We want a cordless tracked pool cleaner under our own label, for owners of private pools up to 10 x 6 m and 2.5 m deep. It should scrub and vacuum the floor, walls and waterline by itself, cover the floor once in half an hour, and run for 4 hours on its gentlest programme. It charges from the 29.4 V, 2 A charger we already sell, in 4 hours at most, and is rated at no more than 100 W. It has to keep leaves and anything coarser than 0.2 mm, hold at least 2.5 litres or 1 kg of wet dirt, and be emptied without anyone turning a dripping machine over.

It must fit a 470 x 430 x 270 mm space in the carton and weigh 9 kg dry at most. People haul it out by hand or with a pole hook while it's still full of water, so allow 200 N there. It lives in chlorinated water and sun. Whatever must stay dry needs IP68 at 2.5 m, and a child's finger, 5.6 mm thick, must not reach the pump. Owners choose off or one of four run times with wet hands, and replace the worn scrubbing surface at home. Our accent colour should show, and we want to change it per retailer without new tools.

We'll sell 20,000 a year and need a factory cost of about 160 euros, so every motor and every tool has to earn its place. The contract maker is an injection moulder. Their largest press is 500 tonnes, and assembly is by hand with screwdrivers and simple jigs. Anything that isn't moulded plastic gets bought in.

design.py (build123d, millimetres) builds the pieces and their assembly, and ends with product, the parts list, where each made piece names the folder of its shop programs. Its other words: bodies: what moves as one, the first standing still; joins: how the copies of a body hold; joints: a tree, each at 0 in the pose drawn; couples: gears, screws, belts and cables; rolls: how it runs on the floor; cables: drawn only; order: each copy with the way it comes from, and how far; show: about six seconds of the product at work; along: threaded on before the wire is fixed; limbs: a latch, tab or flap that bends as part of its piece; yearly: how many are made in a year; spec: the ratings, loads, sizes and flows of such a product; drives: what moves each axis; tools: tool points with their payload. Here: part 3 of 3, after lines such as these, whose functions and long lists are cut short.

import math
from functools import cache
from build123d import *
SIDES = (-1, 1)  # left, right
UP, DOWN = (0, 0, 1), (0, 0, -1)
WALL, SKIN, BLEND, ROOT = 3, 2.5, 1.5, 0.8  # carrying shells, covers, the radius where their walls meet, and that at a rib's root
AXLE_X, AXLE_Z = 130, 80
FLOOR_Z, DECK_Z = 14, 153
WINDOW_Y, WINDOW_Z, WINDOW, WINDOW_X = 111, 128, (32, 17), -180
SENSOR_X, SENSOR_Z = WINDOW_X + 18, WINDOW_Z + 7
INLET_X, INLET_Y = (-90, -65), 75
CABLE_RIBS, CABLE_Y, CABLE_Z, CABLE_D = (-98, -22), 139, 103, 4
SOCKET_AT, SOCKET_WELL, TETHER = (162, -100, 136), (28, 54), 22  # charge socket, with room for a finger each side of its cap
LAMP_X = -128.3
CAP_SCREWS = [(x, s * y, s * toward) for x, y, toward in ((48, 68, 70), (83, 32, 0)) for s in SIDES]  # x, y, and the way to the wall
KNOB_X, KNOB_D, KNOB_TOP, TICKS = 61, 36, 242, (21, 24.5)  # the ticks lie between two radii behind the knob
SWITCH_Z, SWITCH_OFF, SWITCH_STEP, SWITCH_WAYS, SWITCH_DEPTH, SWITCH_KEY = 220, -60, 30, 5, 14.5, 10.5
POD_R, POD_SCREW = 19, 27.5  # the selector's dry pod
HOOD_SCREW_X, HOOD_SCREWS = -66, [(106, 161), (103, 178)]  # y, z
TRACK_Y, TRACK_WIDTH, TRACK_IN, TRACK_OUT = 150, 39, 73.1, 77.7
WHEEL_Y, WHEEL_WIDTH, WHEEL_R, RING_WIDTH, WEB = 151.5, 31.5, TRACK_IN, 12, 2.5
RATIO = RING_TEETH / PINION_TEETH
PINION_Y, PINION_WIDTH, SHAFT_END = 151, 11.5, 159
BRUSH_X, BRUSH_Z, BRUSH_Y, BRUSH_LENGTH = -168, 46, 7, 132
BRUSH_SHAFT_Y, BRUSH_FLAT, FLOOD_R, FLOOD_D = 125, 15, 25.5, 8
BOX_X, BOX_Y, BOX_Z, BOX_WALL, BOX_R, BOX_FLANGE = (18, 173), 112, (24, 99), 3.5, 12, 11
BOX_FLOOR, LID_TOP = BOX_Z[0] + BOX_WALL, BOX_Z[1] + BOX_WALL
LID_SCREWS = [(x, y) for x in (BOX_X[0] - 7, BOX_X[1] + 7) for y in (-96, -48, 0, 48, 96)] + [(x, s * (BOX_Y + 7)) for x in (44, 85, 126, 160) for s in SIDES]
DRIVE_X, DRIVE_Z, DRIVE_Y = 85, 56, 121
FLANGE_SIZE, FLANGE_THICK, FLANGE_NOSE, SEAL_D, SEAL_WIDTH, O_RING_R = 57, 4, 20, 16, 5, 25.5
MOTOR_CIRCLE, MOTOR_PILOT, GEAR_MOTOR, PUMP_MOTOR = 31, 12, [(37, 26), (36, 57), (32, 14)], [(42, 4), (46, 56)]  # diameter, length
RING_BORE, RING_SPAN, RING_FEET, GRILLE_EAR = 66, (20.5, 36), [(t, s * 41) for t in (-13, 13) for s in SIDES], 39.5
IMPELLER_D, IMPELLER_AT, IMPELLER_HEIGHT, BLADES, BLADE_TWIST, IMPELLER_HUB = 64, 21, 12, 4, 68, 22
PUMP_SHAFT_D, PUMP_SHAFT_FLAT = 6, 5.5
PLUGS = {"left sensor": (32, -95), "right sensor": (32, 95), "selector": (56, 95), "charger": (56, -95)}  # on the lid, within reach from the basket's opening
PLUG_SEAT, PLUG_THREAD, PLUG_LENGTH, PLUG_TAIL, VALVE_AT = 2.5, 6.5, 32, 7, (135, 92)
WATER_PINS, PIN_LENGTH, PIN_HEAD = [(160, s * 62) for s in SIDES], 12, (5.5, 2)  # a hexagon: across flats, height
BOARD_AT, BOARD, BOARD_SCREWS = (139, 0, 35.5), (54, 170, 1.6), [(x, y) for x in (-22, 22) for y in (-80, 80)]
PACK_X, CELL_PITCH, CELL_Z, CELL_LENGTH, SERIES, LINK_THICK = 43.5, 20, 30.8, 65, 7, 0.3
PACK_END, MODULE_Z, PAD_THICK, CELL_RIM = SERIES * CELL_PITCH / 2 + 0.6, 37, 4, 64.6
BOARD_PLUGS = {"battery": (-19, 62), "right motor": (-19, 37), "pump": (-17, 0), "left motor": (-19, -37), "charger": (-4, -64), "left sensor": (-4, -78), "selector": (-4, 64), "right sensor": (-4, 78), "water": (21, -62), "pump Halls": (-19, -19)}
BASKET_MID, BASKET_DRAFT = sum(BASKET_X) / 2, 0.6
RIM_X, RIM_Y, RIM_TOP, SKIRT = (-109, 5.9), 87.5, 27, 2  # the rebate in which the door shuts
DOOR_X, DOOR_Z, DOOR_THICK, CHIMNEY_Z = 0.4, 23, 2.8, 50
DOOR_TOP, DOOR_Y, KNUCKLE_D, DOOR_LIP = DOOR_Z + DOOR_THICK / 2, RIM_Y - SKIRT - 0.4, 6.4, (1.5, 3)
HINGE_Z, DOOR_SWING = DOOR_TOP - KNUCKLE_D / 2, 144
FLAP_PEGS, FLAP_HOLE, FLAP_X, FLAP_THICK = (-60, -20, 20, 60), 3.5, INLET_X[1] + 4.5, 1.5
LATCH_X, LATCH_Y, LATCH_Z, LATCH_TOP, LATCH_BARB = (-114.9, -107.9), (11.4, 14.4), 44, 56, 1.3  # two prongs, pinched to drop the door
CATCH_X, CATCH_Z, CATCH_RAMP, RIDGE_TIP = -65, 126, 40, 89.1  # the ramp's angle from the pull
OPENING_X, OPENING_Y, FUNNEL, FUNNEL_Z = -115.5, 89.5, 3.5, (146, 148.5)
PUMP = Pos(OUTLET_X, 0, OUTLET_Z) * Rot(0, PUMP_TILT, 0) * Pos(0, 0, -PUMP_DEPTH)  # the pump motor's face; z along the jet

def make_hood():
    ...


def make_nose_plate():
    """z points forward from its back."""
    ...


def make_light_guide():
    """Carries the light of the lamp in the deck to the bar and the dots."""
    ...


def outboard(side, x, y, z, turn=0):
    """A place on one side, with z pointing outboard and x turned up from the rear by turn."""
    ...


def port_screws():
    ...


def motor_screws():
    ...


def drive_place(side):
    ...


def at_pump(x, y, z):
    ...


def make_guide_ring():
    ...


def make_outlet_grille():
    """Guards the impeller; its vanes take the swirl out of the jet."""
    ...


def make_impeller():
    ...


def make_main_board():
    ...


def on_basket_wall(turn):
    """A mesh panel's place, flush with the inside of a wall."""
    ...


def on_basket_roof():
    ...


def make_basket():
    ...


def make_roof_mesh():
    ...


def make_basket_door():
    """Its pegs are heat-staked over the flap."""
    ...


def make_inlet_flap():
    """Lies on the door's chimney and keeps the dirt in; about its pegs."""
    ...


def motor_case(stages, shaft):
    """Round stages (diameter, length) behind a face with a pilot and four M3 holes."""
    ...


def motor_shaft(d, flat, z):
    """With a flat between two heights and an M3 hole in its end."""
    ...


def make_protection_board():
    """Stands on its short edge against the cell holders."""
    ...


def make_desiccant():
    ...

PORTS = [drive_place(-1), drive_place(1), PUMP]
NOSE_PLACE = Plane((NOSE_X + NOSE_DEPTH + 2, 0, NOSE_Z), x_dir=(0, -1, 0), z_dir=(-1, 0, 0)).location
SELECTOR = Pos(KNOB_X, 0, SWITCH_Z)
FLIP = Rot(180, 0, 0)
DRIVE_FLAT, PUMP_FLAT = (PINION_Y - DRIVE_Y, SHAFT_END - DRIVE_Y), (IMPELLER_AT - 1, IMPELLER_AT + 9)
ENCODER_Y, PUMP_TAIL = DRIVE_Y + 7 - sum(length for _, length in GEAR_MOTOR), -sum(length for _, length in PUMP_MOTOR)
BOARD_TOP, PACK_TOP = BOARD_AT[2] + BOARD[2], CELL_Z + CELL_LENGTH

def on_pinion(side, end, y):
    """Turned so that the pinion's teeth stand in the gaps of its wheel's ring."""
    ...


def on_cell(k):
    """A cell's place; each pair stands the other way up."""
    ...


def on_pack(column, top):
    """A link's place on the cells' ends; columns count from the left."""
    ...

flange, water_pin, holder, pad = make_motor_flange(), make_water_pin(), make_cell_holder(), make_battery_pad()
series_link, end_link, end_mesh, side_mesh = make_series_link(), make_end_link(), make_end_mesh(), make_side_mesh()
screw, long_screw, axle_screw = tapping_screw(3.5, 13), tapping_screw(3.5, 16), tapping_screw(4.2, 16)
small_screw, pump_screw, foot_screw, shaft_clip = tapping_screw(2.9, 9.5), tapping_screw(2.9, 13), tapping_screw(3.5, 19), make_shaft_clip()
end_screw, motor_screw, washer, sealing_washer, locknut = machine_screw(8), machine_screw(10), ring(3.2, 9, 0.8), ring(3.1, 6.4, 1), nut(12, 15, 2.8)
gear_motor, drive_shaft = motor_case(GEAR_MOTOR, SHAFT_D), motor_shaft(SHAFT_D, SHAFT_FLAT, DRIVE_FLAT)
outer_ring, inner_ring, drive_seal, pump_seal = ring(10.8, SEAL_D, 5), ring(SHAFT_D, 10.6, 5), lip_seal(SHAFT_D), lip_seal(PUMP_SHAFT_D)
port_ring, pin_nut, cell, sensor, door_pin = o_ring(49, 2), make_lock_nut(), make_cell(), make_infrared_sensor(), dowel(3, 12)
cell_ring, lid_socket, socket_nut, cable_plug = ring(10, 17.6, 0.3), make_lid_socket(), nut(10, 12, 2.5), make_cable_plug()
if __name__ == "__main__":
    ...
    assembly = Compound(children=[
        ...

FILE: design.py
        *[Pos(x, y, BOX_Z[1]) * FLIP * washer for x, y in WATER_PINS],  # Nut washer
        *[Pos(x, y, BOX_Z[1] - 0.8) * FLIP * pin_nut for x, y in WATER_PINS],  # Pin nut
        *[port * flange for port in PORTS],  # Motor flange
        *[port * Pos(0, 0, 0.75) * port_ring for port in PORTS],  # Port O-ring
        *[drive_place(s) * Pos(x, y, FLANGE_THICK) * screw for s in SIDES for x, y in port_screws()],  # Flange screw
        *[port * Pos(x, y, FLANGE_THICK) * sealing_washer for port in PORTS for x, y in motor_screws()],  # Sealing washer
        *[port * Pos(x, y, FLANGE_THICK + 1) * motor_screw for port in PORTS for x, y in motor_screws()],  # Motor screw
        *[drive_place(s) * gear_motor for s in SIDES],  # Gear motor
        *[on_pinion(s, 1, DRIVE_Y) * drive_shaft for s in SIDES],  # Gear motor shaft
        *[drive_place(s) * Pos(0, 0, FLANGE_THICK) * outer_ring for s in SIDES],  # Bearing outer ring
        *[drive_place(s) * Pos(0, 0, FLANGE_THICK) * inner_ring for s in SIDES],  # Bearing inner ring
        *[drive_place(s) * Pos(0, 0, FLANGE_THICK + 0.5 + k * SEAL_WIDTH) * drive_seal for s in SIDES for k in (1, 2)],  # Drive seal
        PUMP * motor_case(PUMP_MOTOR, PUMP_SHAFT_D),  # Pump motor-1
        PUMP * motor_shaft(PUMP_SHAFT_D, PUMP_SHAFT_FLAT, PUMP_FLAT),  # Pump motor shaft-1
        *[PUMP * Pos(0, 0, FLANGE_THICK + k * SEAL_WIDTH) * pump_seal for k in (0, 1)],  # Pump seal
        PUMP * make_impeller(),  # Impeller-1
        PUMP * Pos(0, 0, IMPELLER_AT + IMPELLER_HEIGHT - 0.4) * end_screw,  # Impeller screw-1
        PUMP * make_guide_ring(),  # Guide ring-1
        *[PUMP * Pos(x, y, FLANGE_THICK) * pump_screw for x, y in port_screws() + RING_FEET],  # Pump screw
        PUMP * make_outlet_grille(),  # Outlet grille-1
        *[PUMP * Pos(0, s * GRILLE_EAR, RING_SPAN[1] + WALL) * small_screw for s in SIDES],  # Grille screw
        Pos(*BOARD_AT) * make_main_board(),  # Main board-1
        *[Pos(BOARD_AT[0] + x, y, BOARD_TOP) * small_screw for x, y in BOARD_SCREWS],  # Board screw
        *[on_cell(k) * cell for k in range(2 * SERIES)],  # Cell
        *[on_cell(k) * Pos(0, 0, CELL_RIM) * cell_ring for k in range(2 * SERIES)],  # Insulating ring
        *[place * holder for place in (Pos(PACK_X, 0, CELL_Z), Pos(PACK_X, 0, PACK_TOP) * FLIP)],  # Cell holder
        *[on_pack(k + 0.5, k % 2 == 0) * series_link for k in range(SERIES - 1)],  # Series link
        *[on_pack(k, k > 0) * end_link for k in (0, SERIES - 1)],  # End link
        *[Pos(PACK_X, 0, z) * pad for z in (BOX_FLOOR, BOX_Z[1] - PAD_THICK)],  # Battery pad
        Pos(PACK_X, PACK_END, MODULE_Z) * make_protection_board(),  # Protection board-1
        Pos(PACK_X, -PACK_END - 4, BOX_FLOOR) * make_desiccant(),  # Desiccant-1
        Pos() * make_basket(),  # Basket-1
        *[on_basket_wall(turn) * end_mesh for turn in (0, 180)],  # End mesh
        *[on_basket_wall(turn) * side_mesh for turn in (90, 270)],  # Side mesh
        on_basket_roof() * make_roof_mesh(),  # Roof mesh-1
        Pos() * make_basket_door(),  # Basket door-1
        *[outboard(s, DOOR_X, RIM_Y - 12.1, HINGE_Z) * door_pin for s in SIDES],  # Door pin
        Pos(FLAP_X, 0, CHIMNEY_Z) * make_inlet_flap(),  # Inlet flap-1
        Pos() * make_hood(),  # Hood-1
        NOSE_PLACE * make_nose_plate(),  # Nose plate-1
        NOSE_PLACE * make_light_guide(),  # Light guide-1
        *[Pos(HOOD_SCREW_X + WALL, s * y, z) * Rot(0, 90, 0) * screw for s in SIDES for y, z in HOOD_SCREWS],  # Hood screw
    ])


# The product

BLACK, GLOSS, WHITE, ORANGE, GREY = "#17181a plastic", "#08080a plastic", "#e9eaec plastic", "#d2600f plastic", "#55595e plastic"
MADE = {
    ("ABS", BLACK): ["Chassis", "Brush tube", "Drive plug", "Idle plug"],
    ("ASA", WHITE): ["Upper body", "Left cheek", "Right cheek"],
    ("ASA", GLOSS): ["Rear cap", "Knob", "Selector cup", "Left side panel", "Right side panel", "Wheel cover", "Outlet grille"],
    ("ASA", ORANGE): ["Ornament"],
    ("PC-ABS", GLOSS): ["Hood", "Nose plate"],
    ("PC-ABS V0", GREY): ["Motor box", "Box lid", "Cell holder"],
    ("PC", "#ff9a26 plastic"): ["Light guide"],
    ("PC", "#1c1416 plastic"): ["Sensor pane"],
    ("PBT-GF30", BLACK): ["Wheel", "Impeller", "Guide ring"],
    ("aluminium A380", "black paint"): ["Motor flange"],
    ("PP", GREY): ["Basket", "Basket door"],
    ("acetal (POM)", "white plastic"): ["Pinion", "Wheel bush", "Wheel disc", "Brush bush"],
    ("acetal (POM)", BLACK): ["Centre support"],
    ("TPU", "black rubber"): ["Track"],
    ("TPE", "black rubber"): ["Scraper", "Brush skin"],
    ("rubber EPDM", "black rubber"): ["Drain flap", "Socket cap"],
    ("silicone", "grey rubber"): ["Lid gasket", "Inlet flap"],
    ("foam", "grey foam"): ["Float", "Battery pad"],
    ("fabric", "white fabric"): ["End mesh", "Side mesh", "Roof mesh"],  # polyester monofilament
    ("steel DC01", "nickel"): ["Series link", "End link"],
    ("stainless steel 316", "stainless steel"): ["Brush shaft", "Water pin", "Ballast plate"],
    ("FR4", "green"): ["Main board", "Selector board"],
}
# Machine screws go into metal, and carry a dry, pre-applied locking patch, which is not among the joins
STAINLESS = {
    "TAPPING 3.5x13": ["Body screw", "Cap screw", "Support screw", "Flange screw", "Hood screw"], "TAPPING 3.5x19": ["Foot screw"], "TAPPING 2.9x13": ["Pump screw"],
    "TAPPING 3.5x16": ["Lid screw"], "TAPPING 4.2x16": ["Axle screw"], "TAPPING 2.9x9.5": ["Sensor screw", "Grille screw", "Board screw", "Cup screw"],
    "ISO7045 M3x8": ["Pinion screw", "Impeller screw"], "ISO7045 M3x10": ["Motor screw"], "DIN6799 6": ["Shaft clip"],
    "ISO10511 M3": ["Pin nut"], "BEARING 688": ["Bearing outer ring", "Bearing inner ring"],
}
# The motors are ordered with one face (pilot 12, four M3 on 31) and long stainless shafts, the pump's with long leads from its tail
GEAR_MOTOR_NAME = "gear motor 37 mm, 24 V 10 W, 110 rpm, 0.4 N m, Hall encoder, centred polished stainless shaft 8 x 38"
PUMP_MOTOR_NAME = "brushless motor 46 x 60, aluminium case, 24 V 60 W, 2800 rpm, 0.2 N m, Hall sensors, polished stainless shaft 6 x 30"
SWITCH_NAME = "rotary switch, 5 positions, 2 poles, M10 bush with panel and shaft seals, IP68, board pins"
JET = list(PUMP.z_axis.direction)
LIFT, SELECTOR_RANGE = 320, SWITCH_STEP * (SWITCH_WAYS - 1)
HANDS = {-1: "left", 1: "right"}


def thread(male, d, pitch, start, end):
    return {"male": male, "d": d, "pitch": pitch, "from": list(start), "to": list(end)}


def unit(name, material, finish, grams, *threads):
    return {"bought": name, "material": material, "finish": finish, "grams": grams, **({"threads": list(threads)} if threads else {})}


def end_thread(z):
    return thread(False, 3, 0.5, (0, 0, z), (0, 0, z - 9))


FACE_THREADS = [thread(False, 3, 0.5, (x, y, 0), (x, y, -6)) for x, y in motor_screws()]

LOCKNUT = unit("thin panel nut M12x1.5, hexagon 15, 2.8 thick, stainless", "stainless steel 316", "stainless steel", 1.8, thread(False, 12, 1.5, (0, 0, 0), (0, 0, 2.8)))
SEALING_WASHER = unit("bonded sealing washer M3, 3.1 x 6.4 x 1, stainless and EPDM", "stainless steel 316", "stainless steel", 0.15)
LARGE_WASHER = unit("large washer ISO7093 M3, 9 x 0.8, stainless", "stainless steel 316", "stainless steel", 0.35)
SOCKET_THREADS = thread(True, 10, 0.75, (0, 0, PLUG_SEAT + PLUG_THREAD), (0, 0, 0)), thread(False, 8, 1, (0, 0, PLUG_SEAT + PLUG_THREAD), (0, 0, PLUG_SEAT - 0.5))
PIECES = {name: {"folder": name.lower().replace(" ", "_"), "material": material, "finish": finish} for (material, finish), names in MADE.items() for name in names}
PIECES["Brush shaft"]["threads"] = [end_thread(SHAFT_END - BRUSH_SHAFT_Y)]
PIECES["Basket door"]["set"] = True
PIECES["Water pin"]["threads"] = [thread(True, 3, 0.5, (0, 0, -2), (0, 0, -PIN_LENGTH))]
PIECES |= {name: {"bought": size, "material": "stainless steel 316", "finish": "stainless steel"} for size, names in STAINLESS.items() for name in names}
PIECES |= {
    "Gear motor": unit(GEAR_MOTOR_NAME, "mild steel", "zinc steel", 315, *FACE_THREADS),
    "Gear motor shaft": unit(GEAR_MOTOR_NAME, "stainless steel 316", "stainless steel", 17, end_thread(DRIVE_FLAT[1])),
    "Pump motor": unit(PUMP_MOTOR_NAME, "aluminium", "black paint", 540, *FACE_THREADS),
    "Pump motor shaft": unit(PUMP_MOTOR_NAME, "stainless steel 316", "stainless steel", 8, end_thread(PUMP_FLAT[1])),
    "Drive seal": unit("rotary shaft seal 8 x 16 x 5, FKM, stainless spring, grease-packed", "rubber FKM", "brown rubber", 1.3),
    "Pump seal": unit("rotary shaft seal 6 x 16 x 5, FKM, stainless spring, grease-packed", "rubber FKM", "brown rubber", 1.4),
    "Port O-ring": {"bought": "ORING 49x2", "material": "rubber EPDM"},
    "Cup O-ring": {"bought": f"ORING {2 * POD_R}x2", "material": "rubber EPDM"},
    "Centre pin": unit("grooved pin 8 x 30, centre grooves, ISO 8742, stainless", "stainless steel 316", "stainless steel", 12),
    "Door pin": unit("grooved pin 3 x 12, half-length grooves, ISO 8745, stainless", "stainless steel 316", "stainless steel", 0.7),
    "Knob spring": {**unit("spring clip for a knob's 10 mm hub, stainless", "stainless steel 316", "stainless steel", 0.3), "flexible": True},
    "Sealing washer": SEALING_WASHER,
    "Pin washer": SEALING_WASHER,
    "Pinion washer": LARGE_WASHER,
    "Nut washer": LARGE_WASHER,
    "Cell": unit("lithium-ion cell 18650, 3.65 V 2.5 Ah, flat top, nickel-plated steel can", "mild steel", "blue paint", 45),  # the can's metal, under a blue shrink sleeve
    "Insulating ring": unit("fish-paper insulating ring for 18650, 17.6 x 10 x 0.3, self-adhesive", "card", "green paint", 0.06),
    "Protection board": unit("battery protection board 7S 10 A with balancer, thermistor and fuse", "FR4", "green plastic", 22),
    "Desiccant": unit("silica gel sachet 10 g, self-adhesive", "card", "white paint", 11),  # a non-woven bag
    "Relief valve": unit("breather and relief valve M12 x 1.5, ePTFE membrane, opens at 0.3 bar, nylon, IP68, with sealing ring", "PA6", BLACK, 3, thread(True, 12, 1.5, (0, 0, 0), (0, 0, -7))),
    "Lid socket nut": unit("thin panel nut M10x0.75, hexagon 12, 2.5 thick, stainless", "stainless steel 316", "stainless steel", 1, thread(False, 10, 0.75, (0, 0, 0), (0, 0, 2.5))),
    "Valve nut": LOCKNUT,
    "Socket nut": LOCKNUT,
    "Charge socket": unit("charge socket, 2 titanium pins, 30 V 3 A, M12, potted IP68", "PA6", BLACK, 7, thread(True, 12, 1.5, (0, 0, 0), (0, 0, -10))),
    "Infrared sensor": unit("infrared distance sensor 3.3 V 0.1 W, potted IP68", "PC", BLACK, 9),
    "Lamp": unit("LED indicator M8, amber, 3.3 V 0.06 W, potted IP68", "PC", "#ff9a26 plastic", 2, thread(True, 8, 0.75, (0, 0, 0), (0, 0, -12))),
    "Lamp nut": unit("thin panel nut M8x0.75, hexagon 11, 3 thick, stainless", "stainless steel 316", "stainless steel", 1.3, thread(False, 8, 0.75, (0, 0, 0), (0, 0, 3))),
    "Selector switch": unit(SWITCH_NAME, "PA6", BLACK, 11, thread(True, 10, 0.75, (0, 0, 8), (0, 0, 0))),
    "Selector shaft": unit(SWITCH_NAME, "PA6", BLACK, 2),
    "Selector nut": unit("thin panel nut M10x0.75, hexagon 14, 2.4 thick, stainless", "stainless steel 316", "stainless steel", 1.7, thread(False, 10, 0.75, (0, 0, 0), (0, 0, 2.4))),
}
for use, pins in (("Signal", 4), ("Power", 3)):  # the charger's plug fits no other socket
    PIECES[f"{use} socket"] = unit(f"circular connector M8 A, {pins} pins, panel, rear mount, 30 V 3 A, stainless, O-ring, IP68, potted with 250 mm leads", "stainless steel 316", "stainless steel", 6, *SOCKET_THREADS)
    PIECES[f"{use} plug"] = unit(f"circular cable plug M8 A, {pins} pins, straight, moulded, 30 V 3 A, stainless ring, IP68", "PA6", BLACK, 5, thread(True, 8, 1, (0, 0, 0), (0, 0, PLUG_THREAD)))


def copies(name, first, last=0):
    return [f"{name}-{k}" for k in range(first, (last or first) + 1)]


def put(what, way, travel):
    return {"put": [what] if isinstance(what, str) else what, "from": list(way), "travel": travel}


def group(name, first, *steps):
    return {"group": name, "steps": [{"put": [first] if isinstance(first, str) else first}, *steps]}


def back(way):
    return [-v for v in way]


def hinge(name, moves, at, axis, on="frame", **more):
    return {"name": name, "type": "hinge", "on": on, "moves": moves, "at": list(at), "axis": list(axis), **more}


def cartridge(name, n, way, motor, seats, seals=()):
    """A motor flange with all that it carries. Seals that cover a bearing go in last, over a sleeve on the shaft, so that an anvil backs its inner ring."""
    four = 4 * n - 3, 4 * n
    return group(name, f"Motor flange-{n}", *[put(seat, way, 25) for seat in seats], put(motor, back(way), 50), put(copies("Sealing washer", *four), way, 40),
                 put(copies("Motor screw", *four), way, 45), *[put(seal, way, 35) for seal in seals], put(f"Port O-ring-{n}", back(way), 105))


BODIES, JOINS, JOINTS, COUPLES, DRIVES = {"frame": ["Chassis-1"]}, [], [], [], []
CARTRIDGES, INTO_BOX, ROLLERS, ONTO_PIN, RUNNING_GEAR, TRIM = [], [], [], [], [], []
for n, s in enumerate(SIDES, 1):
    hand, out, front, rear = HANDS[s], (0, s, 0), 2 * n - 1, 2 * n
    panel, cheek = f"{hand.title()} side panel-1", f"{hand.title()} cheek-1"
    gear_set = {k: [f"Pinion-{k}", f"Pinion washer-{k}", f"Pinion screw-{k}"] for k in (front, rear)}
    BODIES |= {f"{hand} {end} wheel": [f"Wheel-{k}", f"Wheel cover-{k}", f"Ornament-{k}"] for end, k in (("front", front), ("rear", rear))}
    BODIES[f"{hand} drive shaft"] = [f"Gear motor shaft-{n}", f"Bearing inner ring-{n}", *gear_set[rear]]
    BODIES[f"{hand} brush"] = [f"{name}-{n}" for name in ("Brush tube", "Brush skin", "Drive plug", "Idle plug", "Brush shaft", "Shaft clip")] + [f"Brush bush-{rear}", *gear_set[front]]
    JOINTS += [hinge(f"{hand} track", f"{hand} rear wheel", (AXLE_X, s * WHEEL_Y, AXLE_Z), (0, -1, 0)),
               hinge(f"{hand} front wheel", f"{hand} front wheel", (-AXLE_X, s * WHEEL_Y, AXLE_Z), (0, -1, 0)),
               hinge(f"{hand} pinion", f"{hand} drive shaft", (DRIVE_X, s * PINION_Y, DRIVE_Z), (0, -1, 0)),
               hinge(f"{hand} brush", f"{hand} brush", (BRUSH_X, s * PINION_Y, BRUSH_Z), (0, -1, 0))]
    COUPLES += [{"follows": f"{hand} pinion", "drive": f"{hand} track", "ratio": RATIO, "between": [f"Pinion-{rear}", f"Wheel-{rear}"]},
                {"follows": f"{hand} front wheel", "drive": f"{hand} track", "between": [f"Wheel-{front}", f"Wheel-{rear}"], "belt": f"Track-{n}"},
                {"follows": f"{hand} brush", "drive": f"{hand} front wheel", "ratio": RATIO, "between": [f"Pinion-{front}", f"Wheel-{front}"]}]
    DRIVES += [{"joint": f"{hand} track", "by": [f"Gear motor-{n}", f"Gear motor shaft-{n}"], "rated": 1.9, "peak": 4, "speed": 126}]
    JOINS += [[cheek, "Chassis-1", "weld"], [panel, "Chassis-1", "snap"], [f"Float-{n}", "Upper body-1", "press"],
              [f"Drain flap-{n}", "Chassis-1", "snap"],
              [f"Sensor pane-{n}", "Upper body-1", "glue"], [f"Door pin-{n}", "Basket door-1", "press"],
              ["Basket-1", f"End mesh-{n}", "overmould"], ["Basket-1", f"Side mesh-{n}", "overmould"],
              [f"Bearing outer ring-{n}", f"Motor flange-{n}", "press"], [f"Pump seal-{n}", "Motor flange-3", "press"],  # a seal is 0.2 larger than drawn
              [f"Bearing inner ring-{n}", f"Gear motor shaft-{n}", "press"],  # a push fit, so that the motor comes out by hand
              [f"Brush skin-{n}", f"Brush tube-{n}", "snap"], [f"Drive plug-{n}", f"Brush tube-{n}", "glue"], [f"Idle plug-{n}", f"Brush tube-{n}", "glue"],
              # These three only take up play: the flat carries the torque, and clip, pinion and centre support shut them in
              [f"Brush shaft-{n}", f"Drive plug-{n}", "press"], [f"Brush bush-{front}", "Chassis-1", "press"], [f"Brush bush-{rear}", f"Idle plug-{n}", "press"]]
    for k in (front, rear):
        JOINS += [[f"Wheel cover-{k}", f"Wheel-{k}", "snap"], [f"Ornament-{k}", f"Wheel cover-{k}", "weld"], [f"Drive seal-{k}", f"Motor flange-{n}", "press"]]
        TRIM += [group(f"cover {k}", f"Wheel cover-{k}", put(f"Ornament-{k}", out, 15)), put(f"@cover {k}", out, 35)]
    CARTRIDGES += [cartridge(f"{hand} drive", n, out, [f"Gear motor-{n}", f"Gear motor shaft-{n}"], [[f"Bearing outer ring-{n}", f"Bearing inner ring-{n}"]], copies("Drive seal", front, rear))]
    INTO_BOX += [put(f"@{hand} drive", out, 110), put(copies("Flange screw", 4 * n - 3, 4 * n), out, 45)]
    ROLLERS += [group(f"{hand} roller", f"Brush tube-{n}", {"put": [f"Brush skin-{n}"], "in_place": "wound"}, put(f"Drive plug-{n}", out, 20), put(f"Idle plug-{n}", back(out), 20), put(f"Brush bush-{rear}", back(out), 12))]
    ONTO_PIN += [put(f"@{hand} roller", out, 15)]
    RUNNING_GEAR += [put(f"Brush bush-{front}", out, 40), put(f"Brush shaft-{n}", out, 60), put(f"Shaft clip-{n}", (-1, 0, 0), 60)]
    RUNNING_GEAR += [put(copies(name, front, rear), out, 45) for name in ("Pinion", "Pinion washer", "Pinion screw", "Wheel bush", "Wheel", "Wheel disc", "Axle screw")]
    RUNNING_GEAR += [put(f"Track-{n}", out, 45), put(panel, out, 55)]

MESHES = [*copies("End mesh", 1, 2), *copies("Side mesh", 1, 2), "Roof mesh-1"]
BODIES |= {
    "impeller": ["Pump motor shaft-1", "Impeller-1", "Impeller screw-1"],
    "knob": ["Selector shaft-1", "Knob-1", "Knob spring-1"],
    "basket": ["Basket-1", "Hood-1", "Nose plate-1", "Light guide-1", *copies("Hood screw", 1, 4), *MESHES],
    "door": ["Basket door-1", "Inlet flap-1", *copies("Door pin", 1, 2)],
}
JOINS += [
    ["Scraper-1", "Chassis-1", "snap"],  # rubber plugs, pulled through
    ["Centre pin-1", "Centre support-1", "press"], ["Socket cap-1", "Charge socket-1", "press"], ["Socket cap-1", "Upper body-1", "snap"], ["Basket-1", "Roof mesh-1", "overmould"],
    ["Knob-1", "Selector shaft-1", "press"], ["Knob spring-1", "Knob-1", "clamp"], ["Selector board-1", "Selector switch-1", "solder"],
    ["Nose plate-1", "Hood-1", "weld"], ["Light guide-1", "Nose plate-1", "weld"], ["Basket door-1", "Inlet flap-1", "stake"],
    ["Protection board-1", "Cell holder-2", "glue"], ["Desiccant-1", "Motor box-1", "glue"], ["Battery pad-1", "Motor box-1", "glue"], ["Battery pad-2", "Box lid-1", "glue"],
    # Links are spot-welded on the cells, and trap the holders. Plastics are welded ultrasonically, on ridges that are not drawn
    *[[f"Series link-{k + 1}", cell, "weld"] for k in range(SERIES - 1) for cell in copies("Cell", 2 * k + 1, 2 * k + 4)],
    *[[f"End link-{n}", cell, "weld"] for n, k in ((1, 1), (2, 2 * SERIES - 1)) for cell in copies("Cell", k, k + 1)],
    *[[f"Insulating ring-{k}", f"Cell-{k}", "glue"] for k in range(1, 2 * SERIES + 1)],
    *[[f"Cell holder-{n}", cell, "press"] for n in (1, 2) for cell in copies("Cell", 1, 2 * SERIES)],
]
CATCH_BEND, LATCH_BEND = 5.5, 4
CATCHES, LATCHES = ({f"{hand} {name}": bend for hand in HANDS.values()} for name, bend in (("catch", CATCH_BEND), ("latch", LATCH_BEND)))
JOINTS += [
    hinge("pump", "impeller", PUMP.position, JET),
    hinge("selector", "knob", SELECTOR.position, UP, range=[0, SELECTOR_RANGE], holds_by=["Selector switch-1", "Selector shaft-1"]),
    # The catches are detents: a pull of about 30 N on the hood bends them aside, and no hand moves them first
    {"name": "basket", "type": "slide", "on": "frame", "moves": "basket", "at": [BASKET_MID, 0, DECK_Z], "axis": list(UP), "range": [0, LIFT], "comes_out": True, "after": CATCHES, "holds_by": "hand"},
    hinge("door", "door", (DOOR_X, 0, HINGE_Z), (0, -1, 0), "basket", range=[0, DOOR_SWING], after={**CATCHES, "basket": LIFT, **LATCHES}, holds_by=["Basket-1", "Basket door-1"]),
]
DRIVES += [{"joint": "pump", "by": ["Pump motor-1", "Pump motor shaft-1"], "rated": 0.2, "peak": 0.24, "speed": 2800 * 6}]
LIMBS = [
    *[{"name": f"{hand} catch", "of": "Upper body-1", "box": [[CATCH_X - 7, s * OPENING_Y - 3, CATCH_Z - 3], [CATCH_X + 7, s * OPENING_Y + 3, FUNNEL_Z[0] - 0.5]],
       "at": [CATCH_X, s * (OPENING_Y + 1.2), FUNNEL_Z[0]], "axis": [s, 0, 0], "range": [0, CATCH_BEND]} for s, hand in HANDS.items()],
    *[{"name": f"{hand} latch", "of": "Basket door-1", "box": [[LATCH_X[0] - 1, s * LATCH_Y[1] - 4, DOOR_TOP + 0.5], [LATCH_X[1] + 0.2, s * LATCH_Y[1] + 4, LATCH_TOP + 1]],
       "at": [sum(LATCH_X) / 2, s * sum(LATCH_Y) / 2, DOOR_TOP], "axis": [s, 0, 0], "range": [0, LATCH_BEND]} for s, hand in HANDS.items()],
    {"name": "inlet flap", "of": "Inlet flap-1", "box": [[-40, -INLET_Y - 4, -1], [-4, INLET_Y + 4, 2]], "at": [FLAP_X - 4, 0, CHIMNEY_Z + 1.5], "axis": [0, 1, 0], "range": [0, 70]},
]

# The lid's leads are plugged into the main board before it goes on, and the shut box is leak-tested through the breather.
# The body's four cables are plugged into the lid through the basket's opening. The order has no steps for cables
PLUG_COPIES = dict(zip(PLUGS, [*copies("Signal plug", 1, 3), "Power plug-1"]))
ORDER = [
    {"put": ["Chassis-1"]},
    put(["Scraper-1", *copies("Drain flap", 1, 2)], DOWN, 15),
    *[{"put": [f"{hand.title()} cheek-1"], "path": [[0, -s * 10, 0], [-70, 0, 0]]} for s, hand in HANDS.items()],
    put(copies("Ballast plate", 1, 2), UP, 140), put(copies("Ballast plate", 3, 4), UP, 140),
    *CARTRIDGES,
    cartridge("pump", 3, JET, ["Pump motor-1", "Pump motor shaft-1"], copies("Pump seal", 1, 2)),
    group("battery", "Cell holder-1", put(copies("Cell", 1, 2 * SERIES), UP, 15), put("Cell holder-2", UP, 15),
          *[put([f"Insulating ring-{k + 1}" for k in range(2 * SERIES) if k // 2 % 2 == turned_over], way, 5) for turned_over, way in enumerate((UP, DOWN))],
          put(["Series link-1", "Series link-3", "Series link-5", "End link-2"], UP, 5), put(["Series link-2", "Series link-4", "Series link-6", "End link-1"], DOWN, 5),
          put("Protection board-1", (0, 1, 0), 10)),
    group("lid", "Box lid-1", put([*copies("Signal socket", 1, 3), "Power socket-1"], DOWN, 15), put(copies("Lid socket nut", 1, 4), UP, 50), put("Relief valve-1", UP, 60), put("Valve nut-1", DOWN, 12),
          put(copies("Pin washer", 1, 2), UP, 50), put(copies("Water pin", 1, 2), UP, 60), put(copies("Nut washer", 1, 2), DOWN, 12), put(copies("Pin nut", 1, 2), DOWN, 12),
          put("Battery pad-2", DOWN, 10), put("@pump", JET, 100), put(copies("Pump screw", 1, 4), JET, 45), put("Guide ring-1", JET, 45), put(copies("Pump screw", 5, 8), JET, 50),
          put("Impeller-1", JET, 25), put("Impeller screw-1", JET, 20)),
    group("sealed box", "Motor box-1", put("Main board-1", UP, 70), put(copies("Board screw", 1, 4), UP, 75), put("Battery pad-1", UP, 75), put("@battery", UP, 75), put("Desiccant-1", UP, 75), *INTO_BOX,
          put("Lid gasket-1", UP, 8), put("@lid", UP, 45), put(copies("Lid screw", 1, len(LID_SCREWS)), UP, 95)),
    put("@sealed box", UP, 145), put(copies("Foot screw", 1, 4), DOWN, 34),
    *ROLLERS,
    group("brush", "Centre support-1", put("Centre pin-1", (0, 1, 0), 25), *ONTO_PIN),
    put("@brush", (-1, 0, 0), 90), put(copies("Support screw", 1, 2), UP, 95),
    group("selector", "Selector board-1", put(["Selector switch-1", "Selector shaft-1"], UP, 8)),
    group("knob", "Knob-1", put("Knob spring-1", DOWN, 14)),
    group("cap", "Rear cap-1", put("@selector", DOWN, 45), put("Selector nut-1", UP, 22), put("Cup O-ring-1", DOWN, 30), put("Selector cup-1", DOWN, 30), put(copies("Cup screw", 1, 2), DOWN, 40), put("@knob", UP, 20)),
    group("body", "Upper body-1", put(copies("Sensor pane", 1, 2), (-1, 0, 0), 32), put(copies("Infrared sensor", 1, 2), DOWN, 80), put(copies("Sensor screw", 1, 4), DOWN, 85),
          put("Lamp-1", UP, 85), put("Lamp nut-1", DOWN, 95), put("Charge socket-1", UP, 110), put("Socket nut-1", DOWN, 75), put("Socket cap-1", UP, 95), put(copies("Float", 1, 2), DOWN, 95),
          put("@cap", UP, 40), put(copies("Cap screw", 1, len(CAP_SCREWS)), DOWN, 160)),
    put("@body", UP, 130), *[put(copies("Body screw", 4 * n - 3, 4 * n), (0, s, 0), 45) for n, s in enumerate(SIDES, 1)],
    *[{"put": [PLUG_COPIES[name]], "path": [[0, 0, 12], [BASKET_MID - x, -0.5 * y, 0], [0, 0, 135]]} for name, (x, y) in reversed(PLUGS.items())],
    put("Outlet grille-1", JET, 80), put(copies("Grille screw", 1, 2), JET, 85),
    *RUNNING_GEAR, *TRIM,
    group("hood", "Hood-1", put("Nose plate-1", (1, 0, 0), 180), put("Light guide-1", (1, 0, 0), 180)),
    group("door", "Basket door-1", put("Inlet flap-1", UP, 8)),
    group("filter", MESHES, put("Basket-1", UP, 190), put("@door", DOWN, 40),
          *[put(f"Door pin-{n}", (0, s, 0), 40) for n, s in enumerate(SIDES, 1)], put("@hood", (-1, 0, 0), 150), put(copies("Hood screw", 1, 4), (1, 0, 0), 110)),
    put("@filter", UP, LIFT),
]


def cable(d, *points, finish="black rubber"):
    return {"d": d, "finish": finish, "through": [["frame", list(at), list(Vector(way).normalized())] for at, way in points]}


def plug(name):
    return BOARD_AT[0] + BOARD_PLUGS[name][0], BOARD_PLUGS[name][1], BOARD_TOP


def lid_lead(name):
    """From a socket in the lid to the main board, with a loop that lets the lid be lifted."""
    (x, y), (px, py, _) = PLUGS[name], plug(name)
    s, outer = math.copysign(1, y), "sensor" in name
    lane, z = s * (103 if outer else 96), 81 if outer else 79
    return cable(3, ((x, y, BOX_Z[1] - PLUG_TAIL), DOWN), ((x + 15, lane, z), (1, 0, 0)), ((140, lane, z), (1, 0, 0)), ((158 if outer else 149, s * 88, z - 5), (0, -s, -0.3)), ((px, py, 52), DOWN), (plug(name), DOWN), finish="grey rubber")


def from_plug(name):
    return (*PLUGS[name], BOX_Z[1] + PLUG_SEAT + PLUG_LENGTH), UP


def sensor_cable(side):
    ahead = (-1, 0, 0)
    return cable(CABLE_D, from_plug(f"{HANDS[side]} sensor"), ((31, side * 109, 146), (0, side, 0)), ((24, side * 130, 126), (-0.4, side * 0.5, -1)),
                 *[((x, side * CABLE_Y, CABLE_Z), ahead) for x in CABLE_RIBS[::-1]], ((SENSOR_X - 4, side * (WINDOW_Y + 5), SENSOR_Z - 9), ahead))


def pump_lead(d, name, side):
    """From the main board into the tail of the pump's motor, so that it passes the lid's port; its loop lets the lid stand on its rear edge."""
    (x, y, _), lane, loop = plug(name), side * 10, side * 38
    return cable(d, (plug(name), UP), ((x, y, 54), UP), ((114, loop, 76), (0, side, 0)), ((132, side * 56, 76), (1, 0, 0)), ((150, loop, 74), (0, -side, -0.2)),
                 ((126, lane, 57), (-1, 0, -0.6)), ((101, lane, 42), (-1, 0, 0)), ((86, lane, 50), (-1, 0, 1.5)), (at_pump(0, lane, PUMP_TAIL), JET))


def balance_lead(k):
    """From a series link along the pack's front edge to the protection board."""
    top, lane, left = k % 2 == 0, k // 2, (0, 1, 0)
    edge, y = PACK_X - CELL_PITCH / 2 - 5, (k + 0.5 - SERIES // 2) * CELL_PITCH
    x, z, way = edge - 5.4 + 1.05 * lane, PACK_TOP + 0.8 if top else CELL_Z - 0.8, -1 if top else 1
    return cable(0.9, ((edge, y, z), (-1, 0, 0)), ((x, y + 5, z), left), ((x, PACK_END, z), left), ((x + 1, PACK_END + 9, z + way * 7), (0, 0, way)),
                 ((edge - 0.8, PACK_END + 1.6, z + way * (16 - 2 * lane)), back(left)), finish="yellow rubber")


# Rails: the 7S2P battery gives 25.5 V, 4 A at most, through its protection board and the main board's 7.5 A fuse; a converter makes 3.3 V, 0.5 A.
# Left and right gear motor: an H-bridge each, limited to 0.95 A, which is 4 N m at the wheel; their Hall encoders go to timer inputs, in the same six-core cables.
# Pump: a three-phase bridge with its own gate drivers, limited to 3 A, which is 0.24 N m, by a three-core cable; its Hall sensors by a five-core one.
# Infrared sensors, water pins and selector go to analogue inputs; the lamp has an output, whose core runs on from the right sensor through a small sealed plug.
# Sensors, selector and charge socket each reach the box by an M8 plug in its lid, so that the body comes off and the box stays shut.
# Each series link has a balance lead to the protection board. Leads end in JST plugs, solder pads or, on the water pins, ring tags, which are not drawn
# Charger: 29.4 V, 2 A, from the socket through a blocking diode. The selector's off position and dry water pins stop all bridges.
CABLES = [
    sensor_cable(-1), sensor_cable(1),
    *[lid_lead(name) for name in PLUGS],
    cable(CABLE_D, from_plug("charger"), ((70, -92, 148), (1, 0, 0)), ((115, -98, 124), (1, 0, -0.4)), ((SOCKET_AT[0] - 5, SOCKET_AT[1], SOCKET_AT[2] - 13), (1, 0, 0))),
    cable(CABLE_D, from_plug("selector"), ((58, 70, 152), (0, -1, 0.1)), ((KNOB_X, 20, 164), (0, -1, 0.4)), ((KNOB_X, 0, SWITCH_Z - 34), UP), ((KNOB_X, 0, SWITCH_Z - SWITCH_DEPTH - BOARD[2]), UP)),
    cable(3, ((SENSOR_X - 4, WINDOW_Y - 5, SENSOR_Z - 9), (1, 0, 0)), ((-136, 80, 122), (0, -1, 0)), ((-131, 20, 122), (0, -1, 0)), ((LAMP_X, 0, DECK_Z - 14), UP)),
    *[cable(3, (plug(f"{hand} motor"), UP), ((DRIVE_X + GEAR_MOTOR[-1][0] / 2, s * ENCODER_Y, DRIVE_Z), (-1, 0, 0))) for s, hand in HANDS.items()],
    pump_lead(3.5, "pump", 1), pump_lead(2.5, "pump Halls", -1),
    cable(3.5, (plug("battery"), UP), ((108, 72, 82), (-1, 0.4, 0.4)), ((63, 88, 86), (-1, 0, 0)), ((PACK_X + 4, PACK_END + 7, MODULE_Z + 48.5), (0, -1, 0)), finish="red rubber"),
    cable(1.6, ((PACK_X - 12.5, PACK_END - 5.6, PACK_TOP + 1.1), (0, 1, 0)), ((PACK_X - 12.5, PACK_END + 1, PACK_TOP + 1.1), (0, 1, 0)),
          ((PACK_X - 12.5, PACK_END + 11, PACK_TOP - 8), DOWN), ((PACK_X - 12.5, PACK_END + 1.6, MODULE_Z + 42), (0, -1, 0)), finish="red rubber"),
    *[balance_lead(k) for k in range(SERIES - 1)],
    cable(1.6, ((PACK_X + 15, 8 - PACK_END, CELL_Z - 1.1), (1, 0, 0)), ((72, -50, BOX_FLOOR + 1.5), (0, 1, 0)), ((72, 72, BOX_FLOOR + 1.5), (0, 1, 0)), ((58, 86, 36), (-1, 0, 0.6)), ((PACK_X + 4, PACK_END + 5, MODULE_Z + 10), (0, -1, 0))),
    cable(1.2, (plug("water"), UP), ((WATER_PINS[0][0], -18, 66), UP), ((*WATER_PINS[0], LID_TOP + 1 - PIN_LENGTH), UP), finish="blue rubber"),
    cable(1.2, (Vector(plug("water")) + (0, 2, 0), UP), ((WATER_PINS[1][0] - 6, -20, 54), (0, 1, 0)), ((WATER_PINS[1][0] - 6, 12, 84), (0, 1, 0)), ((WATER_PINS[1][0] - 3, 40, 60), (0, 1, 0)), ((*WATER_PINS[1], LID_TOP + 1 - PIN_LENGTH), UP), finish="blue rubber"),
]


def run(distance):
    """Both tracks carry it so far forward."""
    return {"roll": distance, **{f"{hand} track": math.degrees(2 * distance / (TRACK_IN + TRACK_OUT)) for hand in HANDS.values()}}


product = {
    "name": "Cordless tracked pool cleaner",
    "yearly": 20000,
    "pieces": PIECES,
    "bodies": BODIES,
    "joins": JOINS,
    "joints": JOINTS,
    "couples": COUPLES,
    "drives": DRIVES,
    "limbs": LIMBS,
    "rolls": {"along": [-1, 0, 0], "wheels": []},
    "tools": [{"on": "Basket-1", "at": [BASKET_MID, 0, AXLE_Z], "payload_kg": 1}],
    "cables": CABLES,
    "order": ORDER,
    "show": [
        {"move": {"selector": SELECTOR_RANGE}, "seconds": 0.7},
        {"move": {**run(420), "pump": 3600, "inlet flap": 70}, "seconds": 2.5, "steady": True},
        {"move": {**run(280), "pump": 5040}, "seconds": 1, "steady": True},
        {"move": {"selector": 0, "inlet flap": 0, **CATCHES}, "seconds": 0.4},
        {"move": {"basket": LIFT}, "seconds": 1},
        {"move": LATCHES, "seconds": 0.2},
        {"move": {"door": 85}, "seconds": 0.6},
    ],
    # All but the sealed box and the selector's cup floods. Ballast and floats trim it to weigh about 3.5 N in water, midway between the axles,
    # The fins' tips wipe the floor, and take under 0.1 N m from each drive. The motors lose up to 25 W, which their flanges pass to the water: they run about 20 K above it.
    # The IP number is that of the dry rooms, down to 2.5 m
    "spec": {
        "size": [423, 385, 242], "grams": 8100, "volts": 25.5, "watts": 100, "ip": 68, "run_hours": 4,
        "loads": [{"joint": f"{hand} track", "newton_metres": 4} for hand in HANDS.values()],
        "flows": [{"of": "water", "in": [sum(INLET_X) / 2, 0, FLOOR_Z + 1], "out": list(at_pump(23.5, 7.6, RING_SPAN[1] + 4)), "open": {"inlet flap": 70}}],
    },
}
